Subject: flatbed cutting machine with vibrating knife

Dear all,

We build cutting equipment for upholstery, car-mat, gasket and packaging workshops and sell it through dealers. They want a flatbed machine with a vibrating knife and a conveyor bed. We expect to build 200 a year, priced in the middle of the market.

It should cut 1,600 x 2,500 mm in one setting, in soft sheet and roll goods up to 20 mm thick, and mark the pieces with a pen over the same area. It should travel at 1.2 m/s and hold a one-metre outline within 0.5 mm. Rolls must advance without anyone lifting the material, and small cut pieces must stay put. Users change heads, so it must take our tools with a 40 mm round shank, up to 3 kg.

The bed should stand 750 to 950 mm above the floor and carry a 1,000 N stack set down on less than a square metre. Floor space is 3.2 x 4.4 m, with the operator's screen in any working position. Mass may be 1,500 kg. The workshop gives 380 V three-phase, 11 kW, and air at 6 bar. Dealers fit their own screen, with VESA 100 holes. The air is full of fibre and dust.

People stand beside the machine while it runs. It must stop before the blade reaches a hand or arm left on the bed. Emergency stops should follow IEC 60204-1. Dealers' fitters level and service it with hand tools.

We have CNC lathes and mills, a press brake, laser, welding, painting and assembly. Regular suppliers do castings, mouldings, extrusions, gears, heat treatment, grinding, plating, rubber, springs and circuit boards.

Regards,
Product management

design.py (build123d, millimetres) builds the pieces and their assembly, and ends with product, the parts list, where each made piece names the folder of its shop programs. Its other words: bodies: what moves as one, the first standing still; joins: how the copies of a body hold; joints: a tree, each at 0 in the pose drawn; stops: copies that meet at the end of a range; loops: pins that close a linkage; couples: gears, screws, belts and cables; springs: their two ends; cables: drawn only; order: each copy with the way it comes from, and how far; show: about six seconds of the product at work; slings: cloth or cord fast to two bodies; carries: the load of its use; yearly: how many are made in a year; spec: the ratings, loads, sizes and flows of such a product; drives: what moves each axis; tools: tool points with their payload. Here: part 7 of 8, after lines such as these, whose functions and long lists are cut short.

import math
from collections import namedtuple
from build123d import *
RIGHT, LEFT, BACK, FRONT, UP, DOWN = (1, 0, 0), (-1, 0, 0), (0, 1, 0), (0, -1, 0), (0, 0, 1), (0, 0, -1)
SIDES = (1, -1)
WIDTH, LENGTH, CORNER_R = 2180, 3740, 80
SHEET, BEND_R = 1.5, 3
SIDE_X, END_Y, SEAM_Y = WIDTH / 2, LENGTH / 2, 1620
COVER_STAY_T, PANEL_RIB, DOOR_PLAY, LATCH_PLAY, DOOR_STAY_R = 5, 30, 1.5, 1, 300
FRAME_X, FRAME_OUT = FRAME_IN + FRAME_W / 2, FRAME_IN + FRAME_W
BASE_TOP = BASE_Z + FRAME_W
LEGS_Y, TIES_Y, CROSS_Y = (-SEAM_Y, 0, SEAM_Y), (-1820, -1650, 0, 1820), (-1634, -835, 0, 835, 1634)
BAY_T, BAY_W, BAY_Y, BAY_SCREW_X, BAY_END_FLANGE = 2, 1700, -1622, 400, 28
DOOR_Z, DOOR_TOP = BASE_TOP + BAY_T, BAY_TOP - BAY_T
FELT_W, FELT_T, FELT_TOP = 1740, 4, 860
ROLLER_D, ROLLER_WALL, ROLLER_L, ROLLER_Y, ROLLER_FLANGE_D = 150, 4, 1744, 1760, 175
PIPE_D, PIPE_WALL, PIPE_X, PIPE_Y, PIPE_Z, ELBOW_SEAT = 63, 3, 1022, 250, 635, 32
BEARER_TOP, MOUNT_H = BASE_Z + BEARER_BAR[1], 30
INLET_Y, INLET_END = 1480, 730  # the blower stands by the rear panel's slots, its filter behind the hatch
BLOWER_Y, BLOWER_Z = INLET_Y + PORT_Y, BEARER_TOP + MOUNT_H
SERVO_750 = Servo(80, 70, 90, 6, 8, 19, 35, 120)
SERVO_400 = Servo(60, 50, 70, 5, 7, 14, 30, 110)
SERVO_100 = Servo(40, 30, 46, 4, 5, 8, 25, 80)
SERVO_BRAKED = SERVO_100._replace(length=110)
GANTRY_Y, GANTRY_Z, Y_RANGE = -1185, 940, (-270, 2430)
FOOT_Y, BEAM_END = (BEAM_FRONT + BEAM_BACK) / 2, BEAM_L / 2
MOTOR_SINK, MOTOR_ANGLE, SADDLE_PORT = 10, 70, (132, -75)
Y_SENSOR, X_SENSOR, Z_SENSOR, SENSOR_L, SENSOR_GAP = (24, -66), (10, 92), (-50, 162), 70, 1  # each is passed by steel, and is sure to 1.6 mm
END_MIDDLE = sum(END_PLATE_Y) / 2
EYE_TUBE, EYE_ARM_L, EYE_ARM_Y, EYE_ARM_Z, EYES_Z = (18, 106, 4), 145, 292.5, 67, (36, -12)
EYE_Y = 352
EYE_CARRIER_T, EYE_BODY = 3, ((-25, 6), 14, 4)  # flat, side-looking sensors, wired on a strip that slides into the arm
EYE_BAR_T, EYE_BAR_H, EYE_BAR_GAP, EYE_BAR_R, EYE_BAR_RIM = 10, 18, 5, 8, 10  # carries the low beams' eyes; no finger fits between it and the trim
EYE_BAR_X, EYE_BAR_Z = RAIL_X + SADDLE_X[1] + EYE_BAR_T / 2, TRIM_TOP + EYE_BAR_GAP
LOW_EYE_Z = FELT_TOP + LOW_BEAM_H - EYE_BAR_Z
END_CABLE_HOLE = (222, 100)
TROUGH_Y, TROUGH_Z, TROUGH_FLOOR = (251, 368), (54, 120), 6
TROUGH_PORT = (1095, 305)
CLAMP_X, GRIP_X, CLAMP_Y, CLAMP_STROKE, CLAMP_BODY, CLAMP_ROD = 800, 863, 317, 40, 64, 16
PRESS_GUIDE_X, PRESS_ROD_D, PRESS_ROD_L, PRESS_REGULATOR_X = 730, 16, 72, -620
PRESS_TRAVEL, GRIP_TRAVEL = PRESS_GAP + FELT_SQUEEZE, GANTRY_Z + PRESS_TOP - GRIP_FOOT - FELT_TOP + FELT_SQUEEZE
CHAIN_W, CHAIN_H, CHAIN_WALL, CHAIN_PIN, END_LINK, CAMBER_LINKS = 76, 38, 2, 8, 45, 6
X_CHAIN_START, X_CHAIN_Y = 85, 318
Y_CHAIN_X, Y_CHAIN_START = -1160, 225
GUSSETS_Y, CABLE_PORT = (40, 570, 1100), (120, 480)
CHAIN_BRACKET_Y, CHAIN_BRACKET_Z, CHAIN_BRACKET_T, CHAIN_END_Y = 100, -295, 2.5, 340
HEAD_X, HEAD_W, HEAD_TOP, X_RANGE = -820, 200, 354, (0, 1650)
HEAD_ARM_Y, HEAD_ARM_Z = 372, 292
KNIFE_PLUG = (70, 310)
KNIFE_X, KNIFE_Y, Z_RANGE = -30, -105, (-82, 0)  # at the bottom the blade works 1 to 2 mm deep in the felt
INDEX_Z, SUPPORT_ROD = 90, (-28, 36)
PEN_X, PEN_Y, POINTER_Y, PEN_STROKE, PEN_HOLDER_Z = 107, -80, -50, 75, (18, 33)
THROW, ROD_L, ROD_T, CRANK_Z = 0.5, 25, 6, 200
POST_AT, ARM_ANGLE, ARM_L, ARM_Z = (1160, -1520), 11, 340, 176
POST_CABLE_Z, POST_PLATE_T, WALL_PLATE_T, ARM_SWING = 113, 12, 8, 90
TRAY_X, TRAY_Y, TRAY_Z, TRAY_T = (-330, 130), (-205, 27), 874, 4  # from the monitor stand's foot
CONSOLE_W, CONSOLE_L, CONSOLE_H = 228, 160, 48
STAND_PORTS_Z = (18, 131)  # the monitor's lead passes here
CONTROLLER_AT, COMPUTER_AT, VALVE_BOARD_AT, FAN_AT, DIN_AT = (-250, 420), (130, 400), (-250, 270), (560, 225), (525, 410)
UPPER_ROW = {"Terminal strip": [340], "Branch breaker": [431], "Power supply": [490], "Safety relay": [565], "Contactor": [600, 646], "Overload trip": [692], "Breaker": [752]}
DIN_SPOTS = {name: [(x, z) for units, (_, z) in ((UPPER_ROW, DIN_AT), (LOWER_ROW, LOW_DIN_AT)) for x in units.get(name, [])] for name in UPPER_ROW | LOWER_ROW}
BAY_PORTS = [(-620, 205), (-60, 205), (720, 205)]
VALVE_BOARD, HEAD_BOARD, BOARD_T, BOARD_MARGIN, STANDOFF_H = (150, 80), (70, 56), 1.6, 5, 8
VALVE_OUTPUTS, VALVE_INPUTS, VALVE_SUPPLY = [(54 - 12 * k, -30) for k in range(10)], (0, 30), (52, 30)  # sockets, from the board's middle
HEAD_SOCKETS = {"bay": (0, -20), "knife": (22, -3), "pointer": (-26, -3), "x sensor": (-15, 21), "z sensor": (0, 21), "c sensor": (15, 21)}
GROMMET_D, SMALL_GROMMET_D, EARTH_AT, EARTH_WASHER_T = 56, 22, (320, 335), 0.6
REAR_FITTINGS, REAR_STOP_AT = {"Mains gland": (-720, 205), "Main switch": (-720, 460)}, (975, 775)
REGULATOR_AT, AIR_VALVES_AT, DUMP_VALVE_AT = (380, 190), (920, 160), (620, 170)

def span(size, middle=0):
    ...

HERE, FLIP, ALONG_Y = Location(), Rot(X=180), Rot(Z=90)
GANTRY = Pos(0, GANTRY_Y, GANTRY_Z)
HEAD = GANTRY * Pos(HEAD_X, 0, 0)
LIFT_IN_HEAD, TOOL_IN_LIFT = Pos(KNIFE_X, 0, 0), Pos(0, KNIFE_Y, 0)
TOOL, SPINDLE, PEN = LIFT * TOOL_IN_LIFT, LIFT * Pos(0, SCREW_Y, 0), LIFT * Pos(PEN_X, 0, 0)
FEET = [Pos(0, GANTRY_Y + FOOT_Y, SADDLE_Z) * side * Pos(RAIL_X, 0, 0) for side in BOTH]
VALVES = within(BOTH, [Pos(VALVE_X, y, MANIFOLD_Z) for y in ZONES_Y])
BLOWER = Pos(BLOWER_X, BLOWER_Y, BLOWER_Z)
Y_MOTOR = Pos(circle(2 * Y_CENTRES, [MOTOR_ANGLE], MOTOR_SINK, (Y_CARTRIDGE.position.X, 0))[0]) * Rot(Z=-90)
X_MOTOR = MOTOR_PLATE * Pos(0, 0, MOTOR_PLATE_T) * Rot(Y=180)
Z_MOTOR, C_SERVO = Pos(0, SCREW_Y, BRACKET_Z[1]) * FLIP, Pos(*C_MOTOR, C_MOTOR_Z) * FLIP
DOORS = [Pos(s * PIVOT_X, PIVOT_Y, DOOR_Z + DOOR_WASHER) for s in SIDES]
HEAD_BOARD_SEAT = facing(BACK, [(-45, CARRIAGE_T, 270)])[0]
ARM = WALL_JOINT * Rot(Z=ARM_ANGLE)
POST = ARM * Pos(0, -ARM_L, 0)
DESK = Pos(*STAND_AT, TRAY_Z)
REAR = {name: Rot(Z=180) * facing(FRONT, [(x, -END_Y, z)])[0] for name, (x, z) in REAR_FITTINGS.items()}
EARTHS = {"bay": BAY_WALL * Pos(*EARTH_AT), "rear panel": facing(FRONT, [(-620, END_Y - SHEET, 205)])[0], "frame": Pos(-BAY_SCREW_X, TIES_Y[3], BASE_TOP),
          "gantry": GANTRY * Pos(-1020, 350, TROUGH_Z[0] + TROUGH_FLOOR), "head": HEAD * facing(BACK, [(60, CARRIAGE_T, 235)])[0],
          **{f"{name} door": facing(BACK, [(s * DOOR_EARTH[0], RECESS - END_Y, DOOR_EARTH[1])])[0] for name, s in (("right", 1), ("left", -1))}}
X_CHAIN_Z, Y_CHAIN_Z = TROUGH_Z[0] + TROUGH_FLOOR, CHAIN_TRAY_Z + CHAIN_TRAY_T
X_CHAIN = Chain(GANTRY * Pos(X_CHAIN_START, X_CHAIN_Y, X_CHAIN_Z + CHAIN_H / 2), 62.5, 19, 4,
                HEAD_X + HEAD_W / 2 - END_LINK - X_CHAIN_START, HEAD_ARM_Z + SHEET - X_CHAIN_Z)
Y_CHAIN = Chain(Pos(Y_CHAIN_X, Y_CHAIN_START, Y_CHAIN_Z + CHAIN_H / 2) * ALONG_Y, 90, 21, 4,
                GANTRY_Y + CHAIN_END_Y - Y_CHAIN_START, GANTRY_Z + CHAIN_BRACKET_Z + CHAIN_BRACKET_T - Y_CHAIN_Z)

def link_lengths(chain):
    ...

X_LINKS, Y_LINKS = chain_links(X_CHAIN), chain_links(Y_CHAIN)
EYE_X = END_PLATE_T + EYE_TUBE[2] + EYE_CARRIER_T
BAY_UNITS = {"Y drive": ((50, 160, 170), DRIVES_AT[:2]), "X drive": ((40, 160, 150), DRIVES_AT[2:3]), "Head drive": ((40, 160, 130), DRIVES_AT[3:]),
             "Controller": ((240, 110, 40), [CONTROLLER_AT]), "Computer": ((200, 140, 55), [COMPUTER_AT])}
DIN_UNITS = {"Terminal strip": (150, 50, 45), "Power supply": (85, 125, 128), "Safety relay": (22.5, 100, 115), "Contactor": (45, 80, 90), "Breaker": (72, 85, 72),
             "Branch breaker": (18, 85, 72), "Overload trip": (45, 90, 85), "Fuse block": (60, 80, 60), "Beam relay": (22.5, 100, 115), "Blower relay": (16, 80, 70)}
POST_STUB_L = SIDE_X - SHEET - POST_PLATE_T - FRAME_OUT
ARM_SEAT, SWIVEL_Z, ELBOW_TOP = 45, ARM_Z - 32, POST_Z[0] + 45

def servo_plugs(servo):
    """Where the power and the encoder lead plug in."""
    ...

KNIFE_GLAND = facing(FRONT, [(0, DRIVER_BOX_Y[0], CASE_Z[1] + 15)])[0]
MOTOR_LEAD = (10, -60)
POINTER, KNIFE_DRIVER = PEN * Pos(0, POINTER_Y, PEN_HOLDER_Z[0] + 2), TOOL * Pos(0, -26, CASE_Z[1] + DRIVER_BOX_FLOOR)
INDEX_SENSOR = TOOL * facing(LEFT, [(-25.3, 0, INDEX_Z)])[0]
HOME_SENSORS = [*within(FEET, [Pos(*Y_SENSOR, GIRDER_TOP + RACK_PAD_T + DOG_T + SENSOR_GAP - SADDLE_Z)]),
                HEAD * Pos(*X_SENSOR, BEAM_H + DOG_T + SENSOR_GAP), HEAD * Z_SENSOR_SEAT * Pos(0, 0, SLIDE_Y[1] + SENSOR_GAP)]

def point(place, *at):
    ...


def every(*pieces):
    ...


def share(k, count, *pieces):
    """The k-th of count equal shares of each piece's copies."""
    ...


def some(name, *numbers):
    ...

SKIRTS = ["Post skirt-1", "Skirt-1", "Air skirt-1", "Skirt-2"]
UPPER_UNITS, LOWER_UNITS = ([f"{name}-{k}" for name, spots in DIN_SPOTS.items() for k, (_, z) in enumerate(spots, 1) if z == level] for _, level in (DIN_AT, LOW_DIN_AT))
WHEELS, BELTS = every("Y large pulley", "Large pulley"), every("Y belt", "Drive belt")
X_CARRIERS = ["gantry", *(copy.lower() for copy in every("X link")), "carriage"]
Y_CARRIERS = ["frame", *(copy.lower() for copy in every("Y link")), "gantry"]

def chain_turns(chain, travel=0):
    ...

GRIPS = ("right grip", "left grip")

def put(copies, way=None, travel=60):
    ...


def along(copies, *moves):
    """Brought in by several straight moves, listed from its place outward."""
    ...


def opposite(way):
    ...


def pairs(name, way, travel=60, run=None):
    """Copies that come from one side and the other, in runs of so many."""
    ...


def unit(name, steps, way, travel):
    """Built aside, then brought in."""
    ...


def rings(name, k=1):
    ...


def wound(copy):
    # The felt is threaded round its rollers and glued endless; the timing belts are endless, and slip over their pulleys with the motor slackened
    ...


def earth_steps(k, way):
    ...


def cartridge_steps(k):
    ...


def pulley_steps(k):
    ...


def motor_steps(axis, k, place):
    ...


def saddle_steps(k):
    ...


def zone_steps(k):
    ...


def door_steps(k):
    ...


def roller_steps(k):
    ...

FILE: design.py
def wall_steps(k):
    out, panel = (RIGHT, LEFT)[k], every("Right panel", "Left panel")[k]
    steps = [put(panel)] + ([put("Panel rib", RIGHT), put("Tray gusset", LEFT), put("Chain tray", UP), put(some("Chain nut", 3, 4), DOWN)] if k else [])
    for n in (2 * k, 2 * k + 1):
        skirt_steps = [put(SKIRTS[n]), put(f"Skirt ledge-{n + 1}", opposite(out)), put(every("Weld bush")[3 * n:3 * n + 3], opposite(out))]
        steps += unit(f"skirt {n + 1}", skirt_steps + ([put("Air nut", RIGHT)] if n == 2 else []), DOWN, 700)
    return steps + [put(share(k, 2, "Panel screw"), opposite(out))]


def end_steps(k):
    out = (FRONT, BACK)[k]
    panel = [put(every("Front panel", "Rear panel")[k]), put(share(k, 2, "Corner ledge"), UP)]
    fittings = [put(["Exhaust stub-1", *share(0, 2, "Hatch nut")], FRONT), put(["Mains gland-1", "Main switch-1", "Earth nut-2"], BACK),
                put(["Panel nut-2", "Gland nut-1", "Earth lock washer-2"], FRONT), put("Earth stud-2", FRONT)] if k else []
    return [*unit(f"end panel {k + 1}", panel + fittings, out, 300), put(f"End band-{k + 1}", out, 300), put(share(k, 2, "Band screw"), UP)]


def anvil_steps(k):
    """In over the eye bar, down, and under the felt's edge."""
    s, out, name = SIDES[k], (RIGHT, LEFT)[k], f"anvil {k + 1}"
    steps = [put(f"Felt anvil-{k + 1}"), put(f"Grip guide-{k + 1}", opposite(out)), put(share(k, 2, "Grip guide screw"), out)]
    return [{"group": name, "steps": steps}, along(["@" + name], (s * 20, 0, 0), (0, 0, 60), (s * 300, 0, 0))]


def fit_eyes(k, out):
    """The k-th pair of eyes: four pairs sit in the sensor arms, two on the eye bars."""
    return [put(share(k, 6, name), out) for name in ("Safety eye", "Eye screw")]


def eye_bar_steps(k):
    out = (RIGHT, LEFT)[k]
    return [*unit(f"eye bar {k + 1}", [put(f"Eye bar-{k + 1}"), *fit_eyes(4 + k, out)], out, 60), put(share(8 + k, 10, "Sensor arm screw"), out)]


def eye_steps(k, out, way):
    own = lambda name: share(k, 4, name)
    strip = [put(own("Eye carrier")), *fit_eyes(k, out)]
    return [put(own("Eye window"), opposite(out)), *unit(f"eyes {k + 1}", strip, opposite(way), 160)]


def end_housing_steps(k):
    out, own = (RIGHT, LEFT)[k], lambda name: share(k, 2, name)
    arms = [step for n, (name, way) in enumerate(zip(("Sensor arm", "Mirrored sensor arm"), ((BACK, FRONT), (FRONT, BACK))[k]), 2 * k)
            for step in unit(f"{name.lower()} {k + 1}", [put(own(name)), put(f"Sensor arm cap-{n + 1}", way), *eye_steps(n, out, way)], out, 40)]
    bracket = [put("Chain bracket", RIGHT), put(some("Chain nut", 5, 6), DOWN), put(every("Chain nut")[6:], RIGHT), put("Chain bracket screw", LEFT)]
    return [put(own("End plate")), *arms, put(every("Sensor arm screw")[8 * k:8 * k + 8], opposite(out)), *(bracket if k else [])]


FRAME_STEPS = [
    put("Base rail-1"), put(every("Tie", "Bearer"), LEFT), put("Base rail-2", LEFT), put("Foot plate", DOWN), put("Leg", UP), put("Side beam", UP),
    put("Cross beam", UP), put("End rail", DOWN), {"group": "manifold", "steps": [put("Manifold"), *pairs("Manifold cap", BACK)]},
    along(["@manifold"], (0, 0, -200), (0, LENGTH, 0)),
    put("Rail pad", UP), put("Rack pad", UP), *pairs("Outrigger", RIGHT), put("Post stub", RIGHT), put("Post plate", RIGHT), put("Small grommet-1", UP),
    put("Way guard", UP, 140), *pairs("Draw lug", RIGHT), *earth_steps(3, UP),
    *(step for k in range(1, 7) for step in unit(f"foot {k}", [put(f"Levelling foot-{k}"), put(f"Foot nut-{k}", UP, 80)], DOWN, 80)),
]
SUCTION_STEPS = [
    *(along(every(name), (0, 0, 20), (0, -420, 0), (300, 0, 0), (0, 0, 900)) for name in ("Rubber mount", "Blower")), put("Mount nut", UP, 20),
    *(along(names, (40, 0, 0), (0, -520, 0), (0, 0, 900)) for names in (every("Silencer"), every("Air filter", "Filter lid"))),
    *unit("suction hose", [put("Blower hose-1"), put("Hose clip-1", LEFT), put("Hose clip-2", RIGHT)], RIGHT, 500),
    *unit("exhaust hose", [put("Blower hose-2"), put("Hose clip-3", FRONT), put("Hose clip-4", BACK)], BACK, 200), put("Cross pipe", RIGHT, 1100),
    *unit("pipe run", [put("Drop pipe"), put("Pipe elbow-1", UP), put("Pipe elbow-2", DOWN), put("Side pipe", BACK), put("Pipe elbow-3", BACK), put("Inlet pipe", LEFT),
                       put("Pipe clip", LEFT, 160)], RIGHT, 300), along(every("Pipe clip screw"), (0, 0, 110), (300, 0, 0)),
    *(along(share(k, 2, "Zone valve"), (s * 20, 0, 0), (0, 0, 300)) for k, s in enumerate(SIDES)),
    put(every("Valve screw")[:8], RIGHT, 30), put(every("Valve screw")[8:16], LEFT, 30), put("Relief valve", RIGHT), put(every("Valve screw")[16:], RIGHT, 30),
    *(step for k in range(8) for step in unit(f"zone {k + 1}", zone_steps(k), UP, 80)), put("Deck screw", UP),
]
BAY_STEPS = [
    put("Bay"), put("Mullion", FRONT, 260), put(every("Bay nut") + share(0, 2, "Small nut", "Earth nut"), BACK), *earth_steps(1, FRONT),
    *unit("upper row", [put("DIN rail"), put(UPPER_UNITS, RIGHT, 650)], FRONT, 260), *unit("lower row", [put("Low DIN rail"), put(LOWER_UNITS, RIGHT, 400)], FRONT, 260),
    put(some("Grommet", 1, 2, 3) + share(0, 2, "Standoff") + every("Fan", *BAY_UNITS), FRONT, 260), put("Fan guard", FRONT, 260),
    put(every("Unit screw", "DIN screw", "Fan screw", "Valve board"), FRONT, 200), put(share(0, 2, "Board screw"), FRONT),
    put("Magnet", FRONT), put(some("Hinge washer", 1, 3, 4, 6), FRONT),
    *unit("left door", [put("Left door"), put("Door tab", BACK), *door_steps(1), put("Hinge washer-5", UP)], FRONT, 60),
    *unit("right door", [put("Right door"), *door_steps(0), put("Hinge washer-2", UP)], FRONT, 60),
    *(along(share(k, 2, "Hinge pin"), (0, 0, 20), (s * 100, 0, 0)) for k, s in enumerate(SIDES)), put("Hinge clip", FRONT),
]
CONSOLE_STEPS = [
    put("Keyboard tray"), put(every("Tray nut", "Monitor stand"), UP), *unit("console box", [put("Console"), put(share(1, 2, "Small nut"), DOWN)], UP, 60), put("Small grommet-2", BACK),
    put(["Stop button-1", "Reset button-1"], LEFT), along(some("Panel nut", 1, 6), (45, 0, 0), (0, 0, 80)),
    put("Touch panel", UP), put("Touch panel screw", UP), put("Monitor", FRONT), put("Monitor screw", BACK),
]
ARM_WAY = -Plane(ARM).y_dir
POST_STEPS = [
    put(every("Wall joint", "Wall joint head"), RIGHT), put("Wall screw", RIGHT), put("Arm tube", ARM_WAY), put("Post elbow", ARM_WAY), put("Arm set screw", UP),
    put("Post tube", UP), put("Post coupling", UP, 80), put("Post set screw", ARM_WAY), *unit("console", CONSOLE_STEPS, UP, 60), put("Tray screw", DOWN),
]
SLIDE_STEPS = [
    put("Lift slide"), put(every("Ball nut", "Ball screw"), UP, 140), put("Ball nut screw", UP), put("Z flag", UP), put("Flag screw", UP),
    *unit("lift bracket", [put("Lift bracket"), put(rings("Screw", 2), DOWN), put(rings("Screw", 1), DOWN), put("Bearing cap", DOWN), put(every("Bearing cap screw", "Z stop"), DOWN)], UP, 60),
    put("Screw lock nut", UP), put("Coupling", UP), put(every("Z motor", "Z rotor"), UP), put("Z motor screw", UP, 130), put("Coupling set screw", FRONT),
]
HOLDER_STEPS = [
    put("Tool holder"), put(rings("Socket", 2), DOWN, 80), put("Socket spacer", DOWN, 80), put(rings("Socket", 1), DOWN), put("Holder cap", DOWN), put("Holder cap screw", DOWN),
    *unit("socket", [put("Socket"), put("Socket pulley", DOWN, 110), put("Socket set screw", RIGHT), put("Socket ring", DOWN, 110)], UP, 100),
    put("Socket nut", DOWN), put("Index sensor", LEFT), put("Index sensor nut", LEFT), put("Support rod", UP),
]
PLUNGER_STEPS = [
    put("Blade bar"), *unit("yoke", [put("Yoke"), put(rings("Swivel", 1), DOWN), put(rings("Swivel", 2), UP)], UP, 30), put("Swivel spring", UP), put("Swivel nut", UP),
    *unit("rod", [put("Connecting rod"), put("Wrist bush", FRONT), put(rings("Crank"), FRONT)], UP, 30), put("Wrist pin", FRONT),
]
KNIFE_STEPS = [
    put("Barrel"), put("Index pin", DOWN), *pairs("Guide bush", DOWN, 120), put("Fork plate", UP), put(rings("Barrel", 1), UP), put(rings("Barrel", 2), UP), put("Barrel nut", UP),
    *unit("plunger", PLUNGER_STEPS, UP, 180), put("Key pin", RIGHT), put("Crank housing", UP), put("Fork screw", DOWN),
    *unit("crank", [put("Crank"), put(rings("Main"), BACK), put("Knife coupling", FRONT), put("Crank set screw-1", LEFT)], FRONT, 50), put("Motor spacer", FRONT),
    put(every("Knife motor", "Knife rotor"), FRONT), put("Knife motor screw", FRONT, 90), put("Crank set screw-2", LEFT),
    put(rings("Cover"), BACK), put("Crank cover", BACK), put("Crank cover screw", BACK), put("Driver box", UP), put(every("Driver box screw", "Knife driver"), UP), put("Knife gland", FRONT),
    put("Driver lid", UP), put("Lid screw", UP), put("Blade collar", DOWN), put("Blade set screw", FRONT),
    put("Presser spring", DOWN, 90), *unit("presser", [put("Presser cap"), put("Presser bush-1", UP), put("Presser bush-2", UP)], DOWN, 90),
    put("Presser stop screw", RIGHT), put("Blade", DOWN),
]
HEAD_STEPS = [
    *unit("top plate", [put("Top plate"), put("Striker", DOWN), put(share(1, 2, "X stop screw"), UP)], UP, 60),
    put("Top plate screw", UP), put("Carriage plate", FRONT), put(every("Carriage screw", "Corner screw"), FRONT),
    put("Z rail", FRONT), put("Z rail screw", FRONT), put("Z block", UP, 300), *unit("slide", SLIDE_STEPS, FRONT, 60), put("Slide screw", FRONT), put("Lift bracket screw", BACK),
    put(share(1, 2, "Standoff"), BACK), put("Head board", BACK), put(share(1, 2, "Board screw"), BACK), *earth_steps(5, BACK),
    put("Home sensor-4", BACK), put("Sensor nut-4", BACK), put("Home sensor-3", UP, 100), put("Sensor nut-3", UP),
    *unit("cartridge 3", cartridge_steps(2), UP, 70), put("X cartridge screw", UP), *pulley_steps(2), put("Motor pillar", UP), put("Motor plate", UP),
    put(share(2, 3, "Slot washer"), UP), put("Pillar screw", UP, 90), *unit("x motor", motor_steps("X", 1, X_MOTOR), UP, 60), put("X motor screw", UP, 130), wound(BELTS[2]),
    *unit("pen", [put(every("Pen cylinder", "Pen piston")), put("Pen holder", DOWN), put("Pen holder screw", DOWN), put(every("Pen", "Cross pointer"), UP), put("Pen screw", RIGHT)], FRONT, 60),
    put("Pen cylinder screw", FRONT, 40), *unit("holder", HOLDER_STEPS, FRONT, 60), put("Holder screw", FRONT), put("Turn motor bracket", UP, 20),
    put("Turn bracket washer", UP, 20), put("Turn bracket screw", UP, 45),
    *unit("c motor", motor_steps("C", 1, C_SERVO), UP, 60), put("C motor screw", UP, 100), wound("C belt-1"),
    *unit("head cover", [put("Head cover"), put("Head side", LEFT), put("Head back", DOWN, 400), put(some("Chain nut", 1, 2), DOWN),
                         put(["Knife plug-1", *share(1, 2, "Hatch nut")], RIGHT), put("Panel nut-4", LEFT)], UP, 380),
    *pairs("Head cover screw", RIGHT), *unit("hood", [put("Hood"), *pairs("Hood side", RIGHT)], UP, 220), *pairs("Hood screw", RIGHT),
    put("Head lid", LEFT), put(share(1, 2, "Hatch screw"), LEFT),
]
ORDER = [
    *FRAME_STEPS,
    *(step for k in (0, 1) for step in unit(f"idler {k + 1}", [put(share(k, 2, "Idler shell", "Idler axle")), put(f"Idler bracket-{2 * k + 1}", RIGHT), put(f"Idler bracket-{2 * k + 2}", LEFT)], DOWN, 160)),
    *pairs("Idler screw", LEFT, run=2), *(step for k in range(1, 5) for step in unit(f"jack {k}", [put(f"Jack screw-{k}"), put(f"Jack nut-{k}", UP)], DOWN, 60)),
    put(every("Y rail", "Y rack") + every("Limit dog")[:4], UP), put(every("Y rail screw", "Y rack screw") + every("Dog screw")[:8], UP), put("Y block", FRONT, 700),
    *(step for k, stop in enumerate(("Y stop-1", "Mirrored Y stop-1", "Y stop-2", "Mirrored Y stop-2"))
      for step in unit(f"y stop {k + 1}", [put(stop), put(f"Buffer-{k + 1}", (FRONT, BACK)[k % 2])], UP, 140)), put("Y stop screw", UP),
    *(step for k, way in enumerate((RIGHT, LEFT) * 2, 1) for step in unit(f"take-up {k}", [put(f"Bearing pad-{k}"), put(f"Draw block-{k}", way)], UP, 180)),
    *pairs("Shoulder screw", RIGHT), put(share(1, 2, "Jack nut"), UP), put(some("Draw screw", 1, 4), BACK, 110), put(some("Draw screw", 2, 3), FRONT, 110),
    *SUCTION_STEPS,
    *(step for k in (0, 1) for step in unit(f"saddle {k + 1}", saddle_steps(k), UP, 200)), put("Saddle screw", UP),
    put("Guard post", UP), put("Belt guard", UP), put("Guard screw", UP),
    *unit("bay", BAY_STEPS, FRONT, 300), put(some("Bay screw", 1, 2), UP, 30), put(some("Bay screw", 3, 4), DOWN, 30),
    put(every("Latch", "Latch handle"), FRONT), put(every("Latch screw", "Latch cam"), BACK, 20), put("Cam screw", BACK, 20),
    put("Bay end", FRONT, 260), put(some("Bay screw", 5, 6, 8, 9), UP, 30), put(some("Bay screw", 7, 10), DOWN, 30),
    *unit("right wall", wall_steps(0), RIGHT, 100), *unit("left wall", wall_steps(1), LEFT, 100), *end_steps(0), *end_steps(1), put("Skirt screw", DOWN, 20),
    put(every("Air regulator", "Air valves", "Dump valve") + ["Grommet-4"], LEFT), put(every("Air screw")[:6], LEFT), put("Filter hatch", BACK), put(share(0, 2, "Hatch screw"), BACK),
    *(step for k in (0, 1) for step in unit(f"roller {k + 1}", roller_steps(k), UP, 200)), put("Pillow washer", UP), put("Pillow screw", UP), wound("Felt-1"),
    *pairs("Side cover", RIGHT, 100), *(along(share(k, 2, "Cover stay"), (-s * 35, 0, 0), (0, 0, 300)) for k, s in enumerate(SIDES)),
    *unit("front surround", [put("Surround"), put(some("Corner cap", 1, 2), UP), put(some("Band bar", 2, 3), DOWN)], FRONT, 300),
    *unit("rear surround", [put("Rear surround"), put(some("Corner cap", 3, 4), UP), put(some("Band bar", 1, 4), DOWN), put("Band draw screw", BACK, 130),
                            put(some("Stop button", 2, 3), BACK), put(some("Panel nut", 3, 5), FRONT)], BACK, 300),
    put("Trim screw", UP, 320), put("Dust band", UP, 120), put("Band clamp", UP), put("Dust band screw", UP),
    put("Beam", UP), put("Beam screw", UP, 130), put("X rail-1", FRONT), put(share(0, 2, "X rail screw"), FRONT), put(["X rail-2", "X rack-1", *some("Limit dog", 5, 6)], UP),
    put(share(1, 2, "X rail screw") + every("X rack screw") + share(2, 3, "Dog screw"), UP), put("X block", LEFT, 450),
    put("X stop", UP), put(share(0, 2, "X stop screw"), UP), *pairs("X buffer", RIGHT, 20),
    *eye_bar_steps(0), *eye_bar_steps(1),
    put(some("Foot cover", 1, 4), FRONT), put(some("Foot cover", 2, 3), BACK), put(some("Foot cover screw", 1, 2, 7, 8), FRONT), put(some("Foot cover screw", 3, 4, 5, 6), BACK),
    *HEAD_STEPS,
    *anvil_steps(0), *anvil_steps(1),
    *unit("feed clamp", [put("Chain trough"), put(some("Grommet", 5, 6), UP), *(put(share(k, 4, "Clamp cylinder", "Clamp piston"), DOWN) for k in range(4)), put("Cylinder screw", DOWN, 90),
                         put(every("Press guide", "Press regulator"), DOWN), put(every("Press guide screw", "Press rod") + some("Air screw", 7, 8), DOWN, 90),
                         *earth_steps(4, UP), put("Grip foot", DOWN), put("Press bar", DOWN), put("Press bar screw", DOWN), put("Press pad", DOWN)], BACK, 300),
    *unit("right housing", end_housing_steps(0), RIGHT, 60), *unit("left housing", end_housing_steps(1), LEFT, 100), *pairs("End plate screw", RIGHT), *pairs("Trough screw", RIGHT),
    put("Anvil screw", DOWN, 30),
    *(step for k, way in enumerate((RIGHT, LEFT)) for step in unit(f"end cover {k + 1}", [put(f"End cover-{k + 1}"), put(every("Weld bush")[12 + 4 * k:16 + 4 * k], opposite(way))], way, 60)),
    *pairs("End cover screw", LEFT), put(every("Right bellows", "Left bellows"), UP, 140),
    put(some("Chain end", 1, 3), UP), put("Chain end-2", RIGHT, 100), put("Chain end-4", BACK, 100), put(every("X chain screw", "Y chain screw"), UP, 80),
    *({"put": [link], "in_place": "opened"} for link in every("X link", "Y link")),  # each link's plates spring over the pins
    *POST_STEPS, *unit("knife", KNIFE_STEPS, UP, 200), put("Tool lock screw", RIGHT, 20),
]

# ---------------------------------------------------------------- cables and air lines
# 380 V 3~, 28 A at most: gland, main switch, 32 A breaker. The overload trip and contactor 1 feed the blower (7.5 kW, 16 A, 4 x 2.5 mm2).
# The controller starts and stops the blower by the blower relay, whose contact lies between the safety relay and the coil of contactor 1.
# 220 V, 12 A: the 16 A branch breaker feeds the power supply, and through contactors 2 and 3 in series and the terminal strip the five amplifiers.
# 24 V, 20 A (480 W supply, 11 A drawn) runs in 4 mm2 to two fuse blocks; 0 V returns to the terminal strip.
# Steady 24 V, fuse block 1: controller 2 A, head board (through the controller's lead) 1 A, computer and screens 4 A, safety relay 2 A, beam relay 1 A, fan 1 A; 0.5 mm2 or more.
# Switched 24 V, through the third poles of contactors 2 and 3 to fuse block 2: knife 5 A (2 x 1 mm2), valve board 4 A, dump valve 1 A, Z brake (through the brake output of amplifier 4) 1 A.
# Stop circuit, in two channels: the three stop buttons and the beam relay, which tests the six light beams, lie in series at the safety relay.
# Its instant contact has the controller brake every axis and stop the knife. After 0.2 s its delayed contacts drop all three contactors.
# Blower, servos, knife and valves lose their supply, the amplifiers short their motors, the Z brake closes, and the dump valve vents every cylinder.
# Only the reset button brings them back, and only through the contactors' mirror contacts.
# Earth: the bay, both doors, the rear panel, the frame, the gantry and the head each have a stud and a wire of their own.
# Y, right and left: 750 W, 13 A peak, amplifiers 1 and 2. X: 400 W, 8 A peak, amplifier 3. Z with its 24 V brake: 100 W, 3 A peak, amplifier 4.
# C: 100 W, 3 A peak, amplifier 5. Each motor has a power lead (3 x 0.75 mm2 and earth; Z has two more cores for the brake) and an encoder lead in the chains.
# Knife: 80 W, 3.5 A, by a lead of its own from fuse block 2 to the knife plug, and on to the driver in its box.
# The head board gives the knife plug only RUN and SPEED, and takes the X, Z and C sensors and the pointer.
# Both Y sensors go to the controller. The valve board switches eight zone valves (0.33 A each) and the two air valves.
POWER, SIGNAL, SENSE, AIR, EARTH = "#d9731a plastic", "black rubber", "dark grey plastic", "black plastic", "#9db81f plastic"
PAIR = ("red plastic", "black plastic")  # +24 V and 0 V, where they are single wires
LANE, SLOT = 495, 7.2  # the wires' height under the bay's roof; their spacing in the chains
MID_LANE, LOW_LANE = 305, 158  # between the two rails in the bay, and under the lower one
POINTER_LOOP_Z = 85  # the pointer's leads hang in a loop that follows the pen's stroke
ZONE_VALVE_LEADS = [(5.5 * (k % 3 - 1), 5.5 * (k // 3 - 1)) for k in range(8)]


def lead(d, finish, *runs):
    """A cable along runs (body, place, corners). Corners are rounded to four diameters where there is room; a lone point is passed along x."""
    through = []
    for body, place, spots in runs:
        spots = [(place * Pos(p)).position for p in spots]
        legs = [b - a for a, b in zip(spots, spots[1:])] or [Plane(place).x_dir]
        stations = [(spots[0], legs[0])]
        for k, (at, into, out) in enumerate(zip(spots[1:], legs, legs[1:])):
            room = min(into.length * (0.49 if k else 0.95), out.length * (0.49 if k + 2 < len(legs) else 0.95))
            back = min(max(4 * d * math.tan(math.radians(into.get_angle(out)) / 2), 2 * d), room)
            stations += [(at - into.normalized() * back, into), (at + out.normalized() * back, out)]
        stations += [(at, legs[-1]) for at in spots[1:][-1:]]
        through += [[body, [round(v, 2) for v in at], [round(v, 4) for v in way.normalized()]] for at, way in stations]
    return {"d": d, "finish": finish, "through": through}


def fixed(*spots):
    return "frame", HERE, spots


def on_gantry(*spots):
    return "gantry", GANTRY, spots


def on_head(*spots, body="carriage"):
    return body, HEAD, spots


def wall(x, z, depth):
    return x, BAY_Y - depth, z


def plug(name, k, level, aside=0, out=29):
    """Out of a unit's upper (1), middle (0) or lower (-1) plug."""
    (_, high, deep), spots = BAY_UNITS[name]
    return [wall(spots[k][0] + aside, spots[k][1] + level * high / 4, deep + 8 + reach) for reach in (0, out)]


def terminal(name, k, level, aside=0, depth=25):
    """A terminal on top of (1) or under (-1) a unit on a DIN rail."""
    x, z = DIN_SPOTS[name][k]
    return [wall(x + aside, z + level * DIN_UNITS[name][1] / 2, depth)]


def outgoing(name, k, aside, depth=25):
    """From the top of a unit on the lower rail, and forward clear of its neighbours."""
    start = terminal(name, k, 1, aside, depth)
    return [*start, wall(start[0][0], MID_LANE, depth), wall(start[0][0], MID_LANE, 150)]


def valve_terminal(at, out=30):
    return [wall(VALVE_BOARD_AT[0] + at[0], VALVE_BOARD_AT[1] + at[1], STANDOFF_H + BOARD_T + reach) for reach in (0, out)]


def jumper(d, finish, start, end, lane=LANE):
    return lead(d, finish, fixed(*start, (*start[-1][:2], lane), (*end[-1][:2], lane), *end[::-1]))


def bay_port(k, u, v, depth=60):
    return [wall(BAY_PORTS[k][0] + u, BAY_PORTS[k][1] + v, reach) for reach in (depth, -100)]


def to_side_port(u, v):
    """From the bay along the left base rail, and out through the side panel."""
    y, z = CABLE_PORT[0] + u, CABLE_PORT[1] + v
    return [*bay_port(0, u, v, 150), *((u - FRAME_X, at, BASE_TOP + 19 + v) for at in (-1200, -450)), (u - 845, -150, z), (u - 845, y, z), (-SIDE_X - 8, y, z)]


def in_chain(chain, links, carriers, u, v):
    return [(body, link, [(length / 2, u, v)]) for body, link, length in zip(carriers, links, link_lengths(chain))]


def to_gantry(d, finish, slot, start, onward, *runs):
    """Through the Y chain in one of its 7 x 3 slots, and up the bracket. onward(u, v) gives the corners that follow."""
    u, v = slot[0] * SLOT, slot[1] * SLOT
    x, z, top = Y_CHAIN_X + u, Y_CHAIN_Z + CHAIN_H / 2 + v, CHAIN_BRACKET_Z + CHAIN_BRACKET_T + CHAIN_H / 2 - v
    way_in = [(*start[0][:2], 285 + v), (x, v - 30, 285 + v), (x, v - 30, z)] if finish is AIR else [*to_side_port(u, v), (x, CABLE_PORT[0] + 10 + u, z)]
    rise = [(x, CHAIN_END_Y, top), (x, 315, top), (v - 1118, 222 + u, top), (v - 1118, 222 + u, -70)]
    return lead(d, finish, fixed(*start, *way_in, (x, Y_CHAIN_START, z)), *in_chain(Y_CHAIN, Y_LINKS, Y_CARRIERS, -u, v), on_gantry(*rise, *onward(u, v)), *runs)


def trough_port(side, u, v):
    return [(side * (TROUGH_PORT[0] - v), TROUGH_PORT[1] + u, z) for z in (-15 - 20 * side, 92 - v)]


def to_end(side, *spots):
    """On to the left end, or along the trough to the right one."""
    return lambda u, v: [*(trough_port(-1, u, v) + [(x, 268, 88 + u) for x in (-1000, 1040)] + trough_port(1, u, v)[::-1] if side > 0 else []), *spots]

def to_foot(k, slot, d, finish, start, aside, *spots):
    """Down behind the outer cheek; spots are seen from the saddle."""
    drop = (SADDLE_PORT[0] + 6, SADDLE_PORT[1] + aside)
    way = [(180, -45, 120), (*drop, 120), (*drop, spots[0][2]), *spots]
    return to_gantry(d, finish, slot, start, to_end(SIDES[k], *(point(GANTRY.inverse() * FEET[k], *p) for p in way[k:])))


def to_y_motor(k, n):
    x, y, z = point(Y_MOTOR, *servo_plugs(SERVO_750)[n])
    return to_foot(k, (-1 - n, -SIDES[k]), 7 - n, (POWER, SIGNAL)[n], plug("Y drive", k, n - 1, 5 * SIDES[n]), 4 * SIDES[n], (x, y - 40, z), (x, y, z))


def to_y_sensor(k, slot):
    x, y, z = point(FEET[k].inverse() * HOME_SENSORS[k], 0, 0, SENSOR_L)
    return to_foot(k, slot, 4, SENSE, plug("Controller", 0, -1, 6 * k - 55, 102), -14, (x, y - 34, z + 16), (x, y, z + 16), (x, y, z))


def to_eyes(k, slot):
    """One lead from the beam relay to each sensor arm, looped from its upper eye to its lower one, and on to the eye bar under it."""
    side, way = SIDES[k // 2], SIDES[k % 2]
    x, y, (upper, lower) = side * (BEAM_END + EYE_X + 2.5), END_MIDDLE + way * (EYE_Y + EYE_BODY[0][0]), (EYE_ARM_Z + z for z in EYES_Z)
    hole = (END_CABLE_HOLE[0] + 3 * way, END_CABLE_HOLE[1])
    spots = [(side * 1118, hole[0], 10), (side * 1118, *hole), (x + side, *hole), (x + side, y - 60 * way, hole[1]), (x, y, upper + 2)]
    bar_x, bar_top = side * EYE_BAR_X, EYE_BAR_Z + EYE_BAR_H + 2 - GANTRY_Z
    eye_x, eye_z = bar_x + side * (EYE_BAR_T / 2 + 2.5), EYE_BAR_Z + LOW_EYE_Z - GANTRY_Z
    down = [(x + side, lower - 4), (x + side, hole[1] - 6), *((side * 1123, z) for z in (hole[1] - 6, 10)), (bar_x, bar_top + 30), (bar_x, bar_top)]
    along_bar = [(bar_x, y - 80 * way, bar_top), (eye_x, y - 45 * way, bar_top), (eye_x, y - 15 * way, eye_z), (eye_x, y, eye_z)]
    return [to_gantry(4, SENSE, slot, outgoing("Beam relay", 0, 5 * k - 7.5, 70), to_end(side, *spots)),
            lead(3, SENSE, on_gantry((x, y, upper - 3), (x, y - 25 * way, upper - 3), (x, y - 25 * way, lower), (x, y, lower))),
            lead(3, SENSE, on_gantry((x, y, lower - 4), *((u, hole[0], z) for u, z in down), *along_bar))]


def to_head(d, finish, slot, start, spots, *runs):
    """On through the trough and the X chain, and forward through the head's arm."""
    u, v = slot[0] * SLOT, slot[1] * SLOT
    y, z = X_CHAIN_Y + u, HEAD_ARM_Z + SHEET + CHAIN_H / 2 + v
    trough = lambda u, v: [*trough_port(-1, u, v), *((x, y, X_CHAIN_Z + CHAIN_H / 2 - v) for x in (-950, X_CHAIN_START))]
    arm = on_head((HEAD_W / 2 - END_LINK, y, z), (-25 - u, y, z), (-25 - u, 180, z), *spots)
    return to_gantry(d, finish, slot, start, trough, *in_chain(X_CHAIN, X_LINKS, X_CARRIERS, u, -v), arm, *runs)


def to_head_motors(n):
    """The power (0) or the encoder (1) leads of X, Z and C."""
    d, finish, aside = 7 - n, (POWER, SIGNAL)[n], 5 * SIDES[n]
    x, z, c = (point(place, *servo_plugs(servo)[n]) for place, servo in ((X_MOTOR, SERVO_400), (LIFT_IN_HEAD * Z_MOTOR, SERVO_BRAKED), (LIFT_IN_HEAD * C_SERVO, SERVO_100)))
    loop_y = c[1] + 4 * SIDES[n]
    return [to_head(d, finish, (0, n), plug("X drive", 0, n - 1, aside), [(-25, *x[1:]), x]),
            to_head(6, finish, (1, n), plug("Head drive", 0, n - 1, aside), [(-30, 100, z[2]), (21, 60, z[2]), (21, *z[1:]), z]),
            to_head(6, finish, (2, n), plug("Head drive", 1, n - 1, aside), [(-20, 100, 290), (36 - 7 * n, 60, 262), (36 - 7 * n, loop_y, 262), (36 - 7 * n, loop_y, 285)],
                    on_head((92, loop_y, 285), (92, loop_y, c[2]), (c[0], loop_y, c[2]), body="lift"))]


def from_head_board(name, *spots, aside=0):
    x, y = HEAD_SOCKETS[name]
    return on_head(*(point(HEAD_BOARD_SEAT, x - aside, y, STANDOFF_H + BOARD_T + reach) for reach in (0, 35)), *spots)


def air_port(valve, k):
    return [(-SIDE_X - 34 - 12 * k, AIR_VALVES_AT[0] + 16 * SIDES[valve], AIR_VALVES_AT[1] + 30)]


def lifting_air():
    """To the lower port of the press bar's left cylinder, on from its tee to the right one, and from each to the grip beside it."""
    y, z = CLAMP_Y - 22.5, TROUGH_Z[0] - 56
    tee = [(CLAMP_X - 10, y, z), (CLAMP_X - 10, y - 26, z), (CLAMP_X - 100, y - 26, TROUGH_Z[0] - 3)]
    return [to_gantry(4, AIR, (3, -1), air_port(0, 1), to_end(-1, (-1060, 266, z), (-CLAMP_X - 10, 266, z), (-CLAMP_X - 10, y, z))),
            lead(4, AIR, on_gantry(*((-x, y, z) for x, y, z in tee), *tee[::-1])),
            *(lead(4, AIR, on_gantry((s * (CLAMP_X + 17), y, z), (s * (CLAMP_X + 17), y - 20, z), (s * GRIP_X, y - 20, z), (s * GRIP_X, y, z))) for s in SIDES)]


def pressing_air():
    """To the upper ports of both grips, and through the press regulator to those of the press bar's cylinders."""
    y, z, x, face = CLAMP_Y - 22.5, TROUGH_Z[0] - 8, PRESS_REGULATOR_X, CLAMP_Y - 15
    runs = (((-GRIP_X, y), (GRIP_X, y), 256), ((12 - GRIP_X, y), (x, face), 262), ((-CLAMP_X, y), (x - 15, face), 274), ((x + 15, face), (CLAMP_X, y), 274))
    return [to_gantry(4, AIR, (2, -1), air_port(0, 0), to_end(-1, (-1060, 266, z), (-GRIP_X - 12, 266, z), (-GRIP_X - 12, y, z))),
            *(lead(4, AIR, on_gantry((*a, z), (a[0], lane, z), (b[0], lane, z), (*b, z))) for a, b, lane in runs)]


def to_solenoid(start, row, at, top):
    """Out through the side panel, and under the chain tray to a valve on the skirt."""
    x, z = -SIDE_X - 8, 265 + 6 * row
    return lead(4, SIGNAL, fixed(*start, *to_side_port(3 * SLOT, row * SLOT), (x, CABLE_PORT[0] + 3 * SLOT, z), (x, at, z), (x, at, top)))


def to_zone_valve(k):
    """Into the felt's loop through the left side beam."""
    (u, v), (x, y, z) = ZONE_VALVE_LEADS[k], point(VALVES[k], 85, 0, 0)
    lane, across = x * 1.25 + u, u - PIPE_Y
    inside = [(-100, across, 705), (100, across, 705), (lane, across, 678), (lane, y, 678)] if x > 0 else [(lane, across, z + v)]
    return lead(5, SIGNAL, fixed(*valve_terminal(VALVE_OUTPUTS[k], 50), *bay_port(1, u, v), (u - 865, -1200, 155 + v), (u - 865, -450, 155 + v), (v - 1000, across, 260),
                                 (v - 1000, across, PIPE_Z + v), (-330, across, PIPE_Z + v), *inside, (lane, y, z), (x, y, z)))


def to_desk(d, start, port, aside, *spots):
    """Through the stub, the wall joint, the arm and the post; spots are seen from the monitor stand's foot."""
    x, y = FRAME_OUT + POST_STUB_L / 2, POST_AT[1] + aside
    swivel = [point(ARM, aside, 0, z) for z in (POST_CABLE_Z, SWIVEL_Z - 6)]
    post = [point(ARM, aside, 0, SWIVEL_Z + 8), point(ARM, aside, 0, ARM_Z), point(POST, aside, 0, ARM_Z), point(POST, aside, 0, TRAY_Z + (spots[0][2] if spots else CONSOLE_H - 12))]
    return lead(d, SIGNAL, fixed(*start, *bay_port(2, *port, 90), (x, y, BAY_PORTS[2][1]), (x, y, POST_CABLE_Z), *swivel),
                ("monitor arm", HERE, [*post, *(point(DESK, *p) for p in spots)]))


def earth_lug(name, x, y, frame=HERE):
    return point(frame.inverse() * EARTHS[name], x, y, 3)


def door_stay(k):
    """A wire from a screw of the bay's floor to the door's lower flange."""
    s, z = SIDES[k], DOOR_Z + 1.5
    slack = fixed((s * (BAY_SCREW_X + 3), TIES_Y[0] + 2, z), (s * 630, -1655, z), (s * 650, -1672, z), (s * 580, -1756, z))
    return lead(2, "steel", slack, (("right door", "left door")[k], DOORS[k], [(s * (20 - DOOR_STAY_R), 30, SHEET + 1), (-s * DOOR_STAY_R, 6, SHEET + 1)]))


def to_rear(x):
    """Over the ties, and on the bearers under the suction pipe."""
    return [(x, -1300, ON_TIES), (x, INLET_Y - 330, ON_TIES), *((x, y, BEARER_TOP + 8) for y in span(260, INLET_Y)), (x, 1720, ON_TIES)]


def to_rear_stop(side, aside):
    """Up outside the side beam to a stop button in the rear trim."""
    x, z = REAR_STOP_AT
    return [(side * 1008, 1785 + aside, 495), (side * 1008, 1785 + aside, z + aside), (side * x, 1785 + aside, z + aside), (side * x, END_Y - 30, z + aside)]


def door_earth(k):
    """Along the bay's floor, with a slack loop at the hinge."""
    s, name = SIDES[k], ("right door", "left door")[k]
    start = terminal("Terminal strip", 0, -1, 8 * s, 30)
    x, y, z = EARTHS[name].position
    return lead(3, EARTH, fixed(*start, wall(start[0][0], 345, 30), wall(start[0][0], 345, 190), wall(start[0][0], LOW_LANE, 190), wall(s * 780, LOW_LANE, 190), wall(s * 780, 290, 190)),
                (name, HERE, [(x, y + 3, z + 70), (x, y + 3, z + 4)]))


MAINS, SWITCH = (REAR[name].position for name in REAR_FITTINGS)
ON_TIES = BASE_TOP + 8
AMPLIFIERS = (("Y drive", 0), ("Y drive", 1), ("X drive", 0), ("Head drive", 0), ("Head drive", 1))
CABLES = [
    # Supply
    lead(14, SIGNAL, fixed((MAINS.X, END_Y + 200, 7), (MAINS.X, END_Y + 90, 7), (MAINS.X, END_Y + 90, MAINS.Z), (MAINS.X, END_Y - 110, MAINS.Z),
                           (SWITCH.X, END_Y - 110, SWITCH.Z), (SWITCH.X, END_Y - 40, SWITCH.Z))),
    lead(14, SIGNAL, fixed((SWITCH.X + 11, END_Y - 28, SWITCH.Z), (845, END_Y - 28, SWITCH.Z), *to_rear(845)[::-1], *bay_port(2, 14, 0, 50)[::-1],
                           *terminal("Breaker", 0, -1, depth=42))),
    lead(12, SIGNAL, fixed(*terminal("Contactor", 0, -1, depth=50), wall(UPPER_ROW["Contactor"][0], 320, 50), *bay_port(2, -2, 14, 55), (825, -1300, ON_TIES), (825, BLOWER_Y - 430, ON_TIES),
                           point(BLOWER, -200, -200, 340), point(BLOWER, -200, -55, 340))),
    jumper(6, POWER, terminal("Breaker", 0, 1, -5, 15), terminal("Overload trip", 0, 1, 10, 15)),
    jumper(6, POWER, terminal("Overload trip", 0, 1, -10, 15), terminal("Contactor", 0, 1, depth=15)),
    jumper(6, POWER, terminal("Breaker", 0, 1, 20, 40), terminal("Branch breaker", 0, 1, depth=40)),
    jumper(6, POWER, terminal("Branch breaker", 0, 1, depth=31), terminal("Contactor", 1, 1, depth=31)),
    jumper(6, POWER, terminal("Branch breaker", 0, 1, depth=15), terminal("Power supply", 0, 1, depth=15)),
    jumper(6, POWER, terminal("Contactor", 1, -1, depth=40), terminal("Contactor", 2, 1, depth=40), MID_LANE),
    lead(6, POWER, fixed(*terminal("Contactor", 2, -1, 10), wall(380, LOW_LANE, 25), wall(450, LOW_LANE, 25), wall(450, 325, 25), wall(395, 325, 25), *terminal("Terminal strip", 0, -1, 55))),
    jumper(4, PAIR[1], terminal("Power supply", 0, 1, -30), terminal("Terminal strip", 0, 1, 65)),
    lead(4, EARTH, fixed(*terminal("Terminal strip", 0, -1, EARTH_AT[0] - UPPER_ROW["Terminal strip"][0], 12), wall(EARTH_AT[0], EARTH_AT[1] + 4, 2.5))),
    *(jumper(5, POWER, terminal("Terminal strip", 0, 1, 10 * n - 70), plug(name, k, 1, -5)) for n, (name, k) in enumerate(AMPLIFIERS)),
    # Steady 24 V
    jumper(4, PAIR[0], terminal("Power supply", 0, -1, -20, 16), terminal("Fuse block", 0, 1, 25, 16), MID_LANE),
    jumper(5, PAIR[0], terminal("Fuse block", 0, 1, -25, 35), plug("Controller", 0, -1, 55), MID_LANE),
    jumper(5, PAIR[0], terminal("Fuse block", 0, 1, -15, 35), plug("Computer", 0, -1, -40), MID_LANE),
    jumper(3, PAIR[0], terminal("Fuse block", 0, 1, 5, 22), terminal("Safety relay", 0, -1, depth=22), MID_LANE),
    jumper(3, PAIR[0], terminal("Fuse block", 0, 1, 15, 30), terminal("Beam relay", 0, 1, depth=30), MID_LANE - 10),
    *(lead(2, colour, fixed(*terminal("Fuse block", 0, -1, depth=depth), *(wall(x, z, depth) for x, z in ((130, LOW_LANE), (475, LOW_LANE), (475, FAN_AT[1]), (FAN_AT[0] - 60, FAN_AT[1])))))
      for colour, depth in zip(PAIR, (12, 16))),
    # Switched 24 V
    jumper(4, PAIR[0], terminal("Power supply", 0, 1, 30, 52), terminal("Contactor", 1, 1, 12, 52)),
    jumper(4, PAIR[0], terminal("Contactor", 1, -1, 12, 52), terminal("Contactor", 2, 1, 12, 52), MID_LANE),
    jumper(4, PAIR[0], terminal("Contactor", 2, -1, -10, 35), terminal("Fuse block", 1, -1, depth=35), LOW_LANE),
    lead(5, PAIR[0], fixed(*outgoing("Fuse block", 1, -20, 40)[:2], *valve_terminal(VALVE_SUPPLY)[::-1])),
    jumper(4, PAIR[0], terminal("Fuse block", 1, 1, 10, 40), plug("Head drive", 0, -1, 7), MID_LANE - 10),  # Z brake
    to_solenoid(outgoing("Fuse block", 1, 0, 40), -1, DUMP_VALVE_AT[0], DUMP_VALVE_AT[1] + 48),
    to_head(4.5, PAIR[0], (1, 2), outgoing("Fuse block", 1, 20, 40), [(-30, 110, 335), (40, KNIFE_PLUG[0] + 5, KNIFE_PLUG[1]), (HEAD_W / 2 - 12, KNIFE_PLUG[0] + 5, KNIFE_PLUG[1])]),
    # Control
    *(jumper(5, SENSE, plug("Controller", 0, 1, 10 * n - 55), plug(name, k, 1, 5)) for n, (name, k) in enumerate(AMPLIFIERS)),
    jumper(5, SENSE, plug("Controller", 0, 1, 30), plug("Computer", 0, 1, 30)), jumper(4, SENSE, plug("Controller", 0, 1, 50), terminal("Safety relay", 0, 1, -6, 60)),
    jumper(3, PAIR[0], terminal("Safety relay", 0, 1, 6, 70), terminal("Contactor", 1, 1, -12, 60)),
    jumper(3, PAIR[0], terminal("Safety relay", 0, -1, -6, 58), terminal("Contactor", 2, 1, -12, 58), MID_LANE),
    jumper(3, PAIR[0], terminal("Safety relay", 0, -1, -6, 46), terminal("Blower relay", 0, 1, 4, 46), MID_LANE + 8),
    jumper(3, PAIR[0], terminal("Blower relay", 0, 1, 4, 34), terminal("Contactor", 0, -1, -14, 34), MID_LANE + 8),
    jumper(3, SENSE, plug("Controller", 0, -1, 45), terminal("Blower relay", 0, 1, -4, 46), MID_LANE + 8),
    jumper(4, "yellow plastic", terminal("Beam relay", 0, 1, depth=50), terminal("Safety relay", 0, -1, 6, 50), MID_LANE + 16),
    *(jumper(3, SENSE, terminal("Contactor", k, level, 18, 63), terminal("Safety relay", 0, -1, 3 * k - 3, 64), MID_LANE + 22) for k, level in enumerate((-1, -1, 1))),  # mirror contacts
    lead(6, SENSE, fixed(*plug("Controller", 0, -1, 30), *valve_terminal(VALVE_INPUTS, 65)[::-1])),
    lead(4, "yellow plastic", fixed(*terminal("Safety relay", 0, -1, 6, 70), wall(571, 320, 70), *bay_port(2, 8, -16, 70), *to_rear(808), (808, 1780, ON_TIES),
                                    (808, 1780, 495), *to_rear_stop(1, -5))),
    lead(4, "yellow plastic", fixed(*to_rear_stop(1, 5)[::-1], *to_rear_stop(-1, 5))),
    lead(3, "yellow plastic", ("monitor arm", DESK, [(30 - CONSOLE_W / 2, -46, 22), (-60, -46, 22), (-60, -110, 22), (30 - CONSOLE_W / 2, -110, 22)])),  # two cores go on to the reset button
    to_desk(4, [*terminal("Safety relay", 0, -1, -6, 80), wall(559, 320, 80)], (0, -16), -6, (-60, -40, 22), (30 - CONSOLE_W / 2, -40, 22)),
    to_desk(5, plug("Computer", 0, -1, -20), (-9, -11), 0),
    to_desk(5, plug("Computer", 0, -1, 20), (-15, 0), 6, (0, -25, STAND_PORTS_Z[0]), *((0, 24, z) for z in STAND_PORTS_Z), (0, 0, STAND_PORTS_Z[1])),
    *(to_zone_valve(k) for k in range(8)),
    *(to_solenoid(valve_terminal(VALVE_OUTPUTS[8 + k], 140), k, AIR_VALVES_AT[0] + 16 * SIDES[k], AIR_VALVES_AT[1] + 28) for k in (0, 1)),
    # Gantry
    *(to_y_motor(k, n) for k in (0, 1) for n in (0, 1)), to_y_sensor(0, (0, -1)), to_y_sensor(1, (-3, 1)),
    *(cable for k, slot in enumerate(((1, -1), (-2, 0), (-3, 0), (-3, -1))) for cable in to_eyes(k, slot)),
    # Head
    *to_head_motors(0), *to_head_motors(1),
    to_head(7, SENSE, (-1, 0), plug("Controller", 0, -1, -15, 102), [point(HEAD_BOARD_SEAT, *HEAD_SOCKETS["bay"], STANDOFF_H + BOARD_T + reach) for reach in (50, 0)]),
    lead(5, SENSE, from_head_board("knife", (40, *KNIFE_PLUG), (HEAD_W / 2 - 12, *KNIFE_PLUG))),
    lead(3, SENSE, from_head_board("x sensor", (*X_SENSOR, 215), point(HEAD.inverse() * HOME_SENSORS[2], 0, 0, SENSOR_L))),
    lead(3, SENSE, from_head_board("z sensor", (KNIFE_X + Z_SENSOR[0], 72, 240), *(point(HEAD.inverse() * HOME_SENSORS[3], 0, 0, SENSOR_L + out) for out in (17, 0)))),
    lead(3, SENSE, from_head_board("c sensor", (22, 40, 292), (22, -5, 292), (-91, -5, 292), (-91, -5, 40)),
         on_head((-91, -60, 70), (-91, -60, INDEX_Z), (-91, KNIFE_Y, INDEX_Z), point(HEAD.inverse() * INDEX_SENSOR, 0, 0, 18), body="lift")),
    *(lead(1.5, colour, from_head_board("pointer", (78 + s, 40, 275 + s), (78 + s, -21, 275 + s), (92 + s, -21, 240), (92 + s, -21, POINTER_LOOP_Z - PEN_STROKE / 2), aside=1.25 * s),
           on_head((KNIFE_X + PEN_X + s, POINTER_Y, POINTER_LOOP_Z), point(HEAD.inverse() * POINTER, s, 0, 50), body="pen")) for colour, s in zip(PAIR, SIDES)),
    lead(6, "#a9abb0 plastic", on_head((HEAD_W / 2 + 30, *KNIFE_PLUG), (HEAD_W / 2 + 60, *KNIFE_PLUG), (HEAD_W / 2 + 60, 30, 265)),
         on_head((40, -225, 210), (KNIFE_X, -250, 235), point(LIFT_IN_HEAD * TOOL_IN_LIFT * KNIFE_GLAND, 0, 0, -31), body="lift")),
    lead(3, SIGNAL, ("lift", TOOL, [(MOTOR_LEAD[0], -44, 235), (*MOTOR_LEAD, 235), (*MOTOR_LEAD, CRANK_Z + 15)])),
    # Earth wires to the frame, the rear panel, the gantry, the head and the doors
    lead(4, EARTH, fixed(*terminal("Terminal strip", 0, -1, 30, 30), wall(370, 300, 30), *bay_port(2, -14, 10, 45), *to_rear(795), (795, TIES_Y[3], ON_TIES),
                         (0, TIES_Y[3], ON_TIES), earth_lug("frame", 4, 0))),
    lead(4, EARTH, fixed(earth_lug("frame", -4, 0), earth_lug("frame", -60, 0), earth_lug("rear panel", 60, 0), earth_lug("rear panel", 4, 0))),
    to_gantry(4, EARTH, (0, -2), [*terminal("Terminal strip", 0, -1, -45, 30), wall(295, 340, 30), wall(295, 340, 165), wall(-400, 170, 170)],
              lambda u, v: [*trough_port(-1, u, v), (-1055, 335, 92 - v), earth_lug("gantry", -4, 0, GANTRY)]),
    lead(4, EARTH, on_gantry(earth_lug("gantry", 4, 0, GANTRY), *((x, X_CHAIN_Y, X_CHAIN_Z + CHAIN_H / 2 - 2 * SLOT) for x in (-900, X_CHAIN_START))),
         *in_chain(X_CHAIN, X_LINKS, X_CARRIERS, 0, -2 * SLOT),
         on_head((HEAD_W / 2 - END_LINK, X_CHAIN_Y, 327), (-25, X_CHAIN_Y, 327), (-25, 80, 327), (40, 70, 235), earth_lug("head", -4, 0, HEAD))),
    *(wire(k) for wire in (door_earth, door_stay) for k in (0, 1)),
    # Air at 6 bar; the works' hose plugs into the regulator
    *(lead(8, AIR, fixed(*((-SIDE_X - 14, y, z) for y, z in ((a + out, low), (a + out + 40, low), (b - into - 40, high), (b - into, high)))))
      for (a, low), out, (b, high), into in ((REGULATOR_AT, 39, DUMP_VALVE_AT, 25), (DUMP_VALVE_AT, 25, AIR_VALVES_AT, 36))),
    *pressing_air(), *lifting_air(),
    *(to_head(4, AIR, (3, k), air_port(1, k), [(-30, 90, 330), (62 + 8 * k, 50, 315), (62 + 8 * k, -12, 315), (62 + 8 * k, -12, 171)]) for k in (0, 1)),
]


# ---------------------------------------------------------------- the machine at work
def chain_pose(chain, carriers, travel):
    """The links' angles at that travel."""
    turns = chain_turns(chain, travel)[:-1]
    bend = [k for k, turn in enumerate(turns) if turn > max(turns) - 1]
    return {carriers[k + 1]: turn - drawn for k, (turn, drawn) in enumerate(zip(turns, chain_turns(chain))) if k not in (bend[0], bend[-1], len(turns) - 1)}


def show(*moves):
    steps, now = [], {"x": 0, "y": 0}
    for seconds, targets in moves:
        targets = now | targets
        count = max(1, *(round(abs(targets[axis] - now[axis]) / END_LINK) for axis in "xy"))
        for k in range(1, count + 1):
            move = {name: now.get(name, 0) + (to - now.get(name, 0)) * k / count for name, to in targets.items()}
            move |= chain_pose(X_CHAIN, X_CARRIERS, move["x"]) | chain_pose(Y_CHAIN, Y_CARRIERS, move["y"])
            steps.append({"move": move, "seconds": seconds / count, "steady": count > 1})
        now = targets
    return steps


SHOW = show((0.3, {"pen": -PEN_STROKE}), (0.7, {"y": 450, "x": 225}),  # the pen draws a mark
            (0.5, {"pen": 0, "z": Z_RANGE[0], "presser": FELT_TOP - GANTRY_Z - Z_RANGE[0], "oscillation": 720}),  # the knife plunges, and cuts three sides of a panel
            (1.0, {"x": 900, "oscillation": 2880}), (0.3, {"c": 90, "oscillation": 3240}),
            (1.2, {"y": 1350, "oscillation": 5760}), (0.3, {"c": 180, "oscillation": 6120}),
            (1.0, {"x": 225, "oscillation": 8280}),
            (0.5, {"z": 0, "presser": 0, "c": 0, "feed clamp": -PRESS_TRAVEL, **dict.fromkeys(GRIPS, -GRIP_TRAVEL)}),  # the gantry grips the felt and draws it forward
            (1.6, {"y": 0, "x": 0, "front roller": math.degrees(2 * 1350 / (ROLLER_D + FELT_T))}), (0.3, dict.fromkeys(("feed clamp", *GRIPS), 0)))
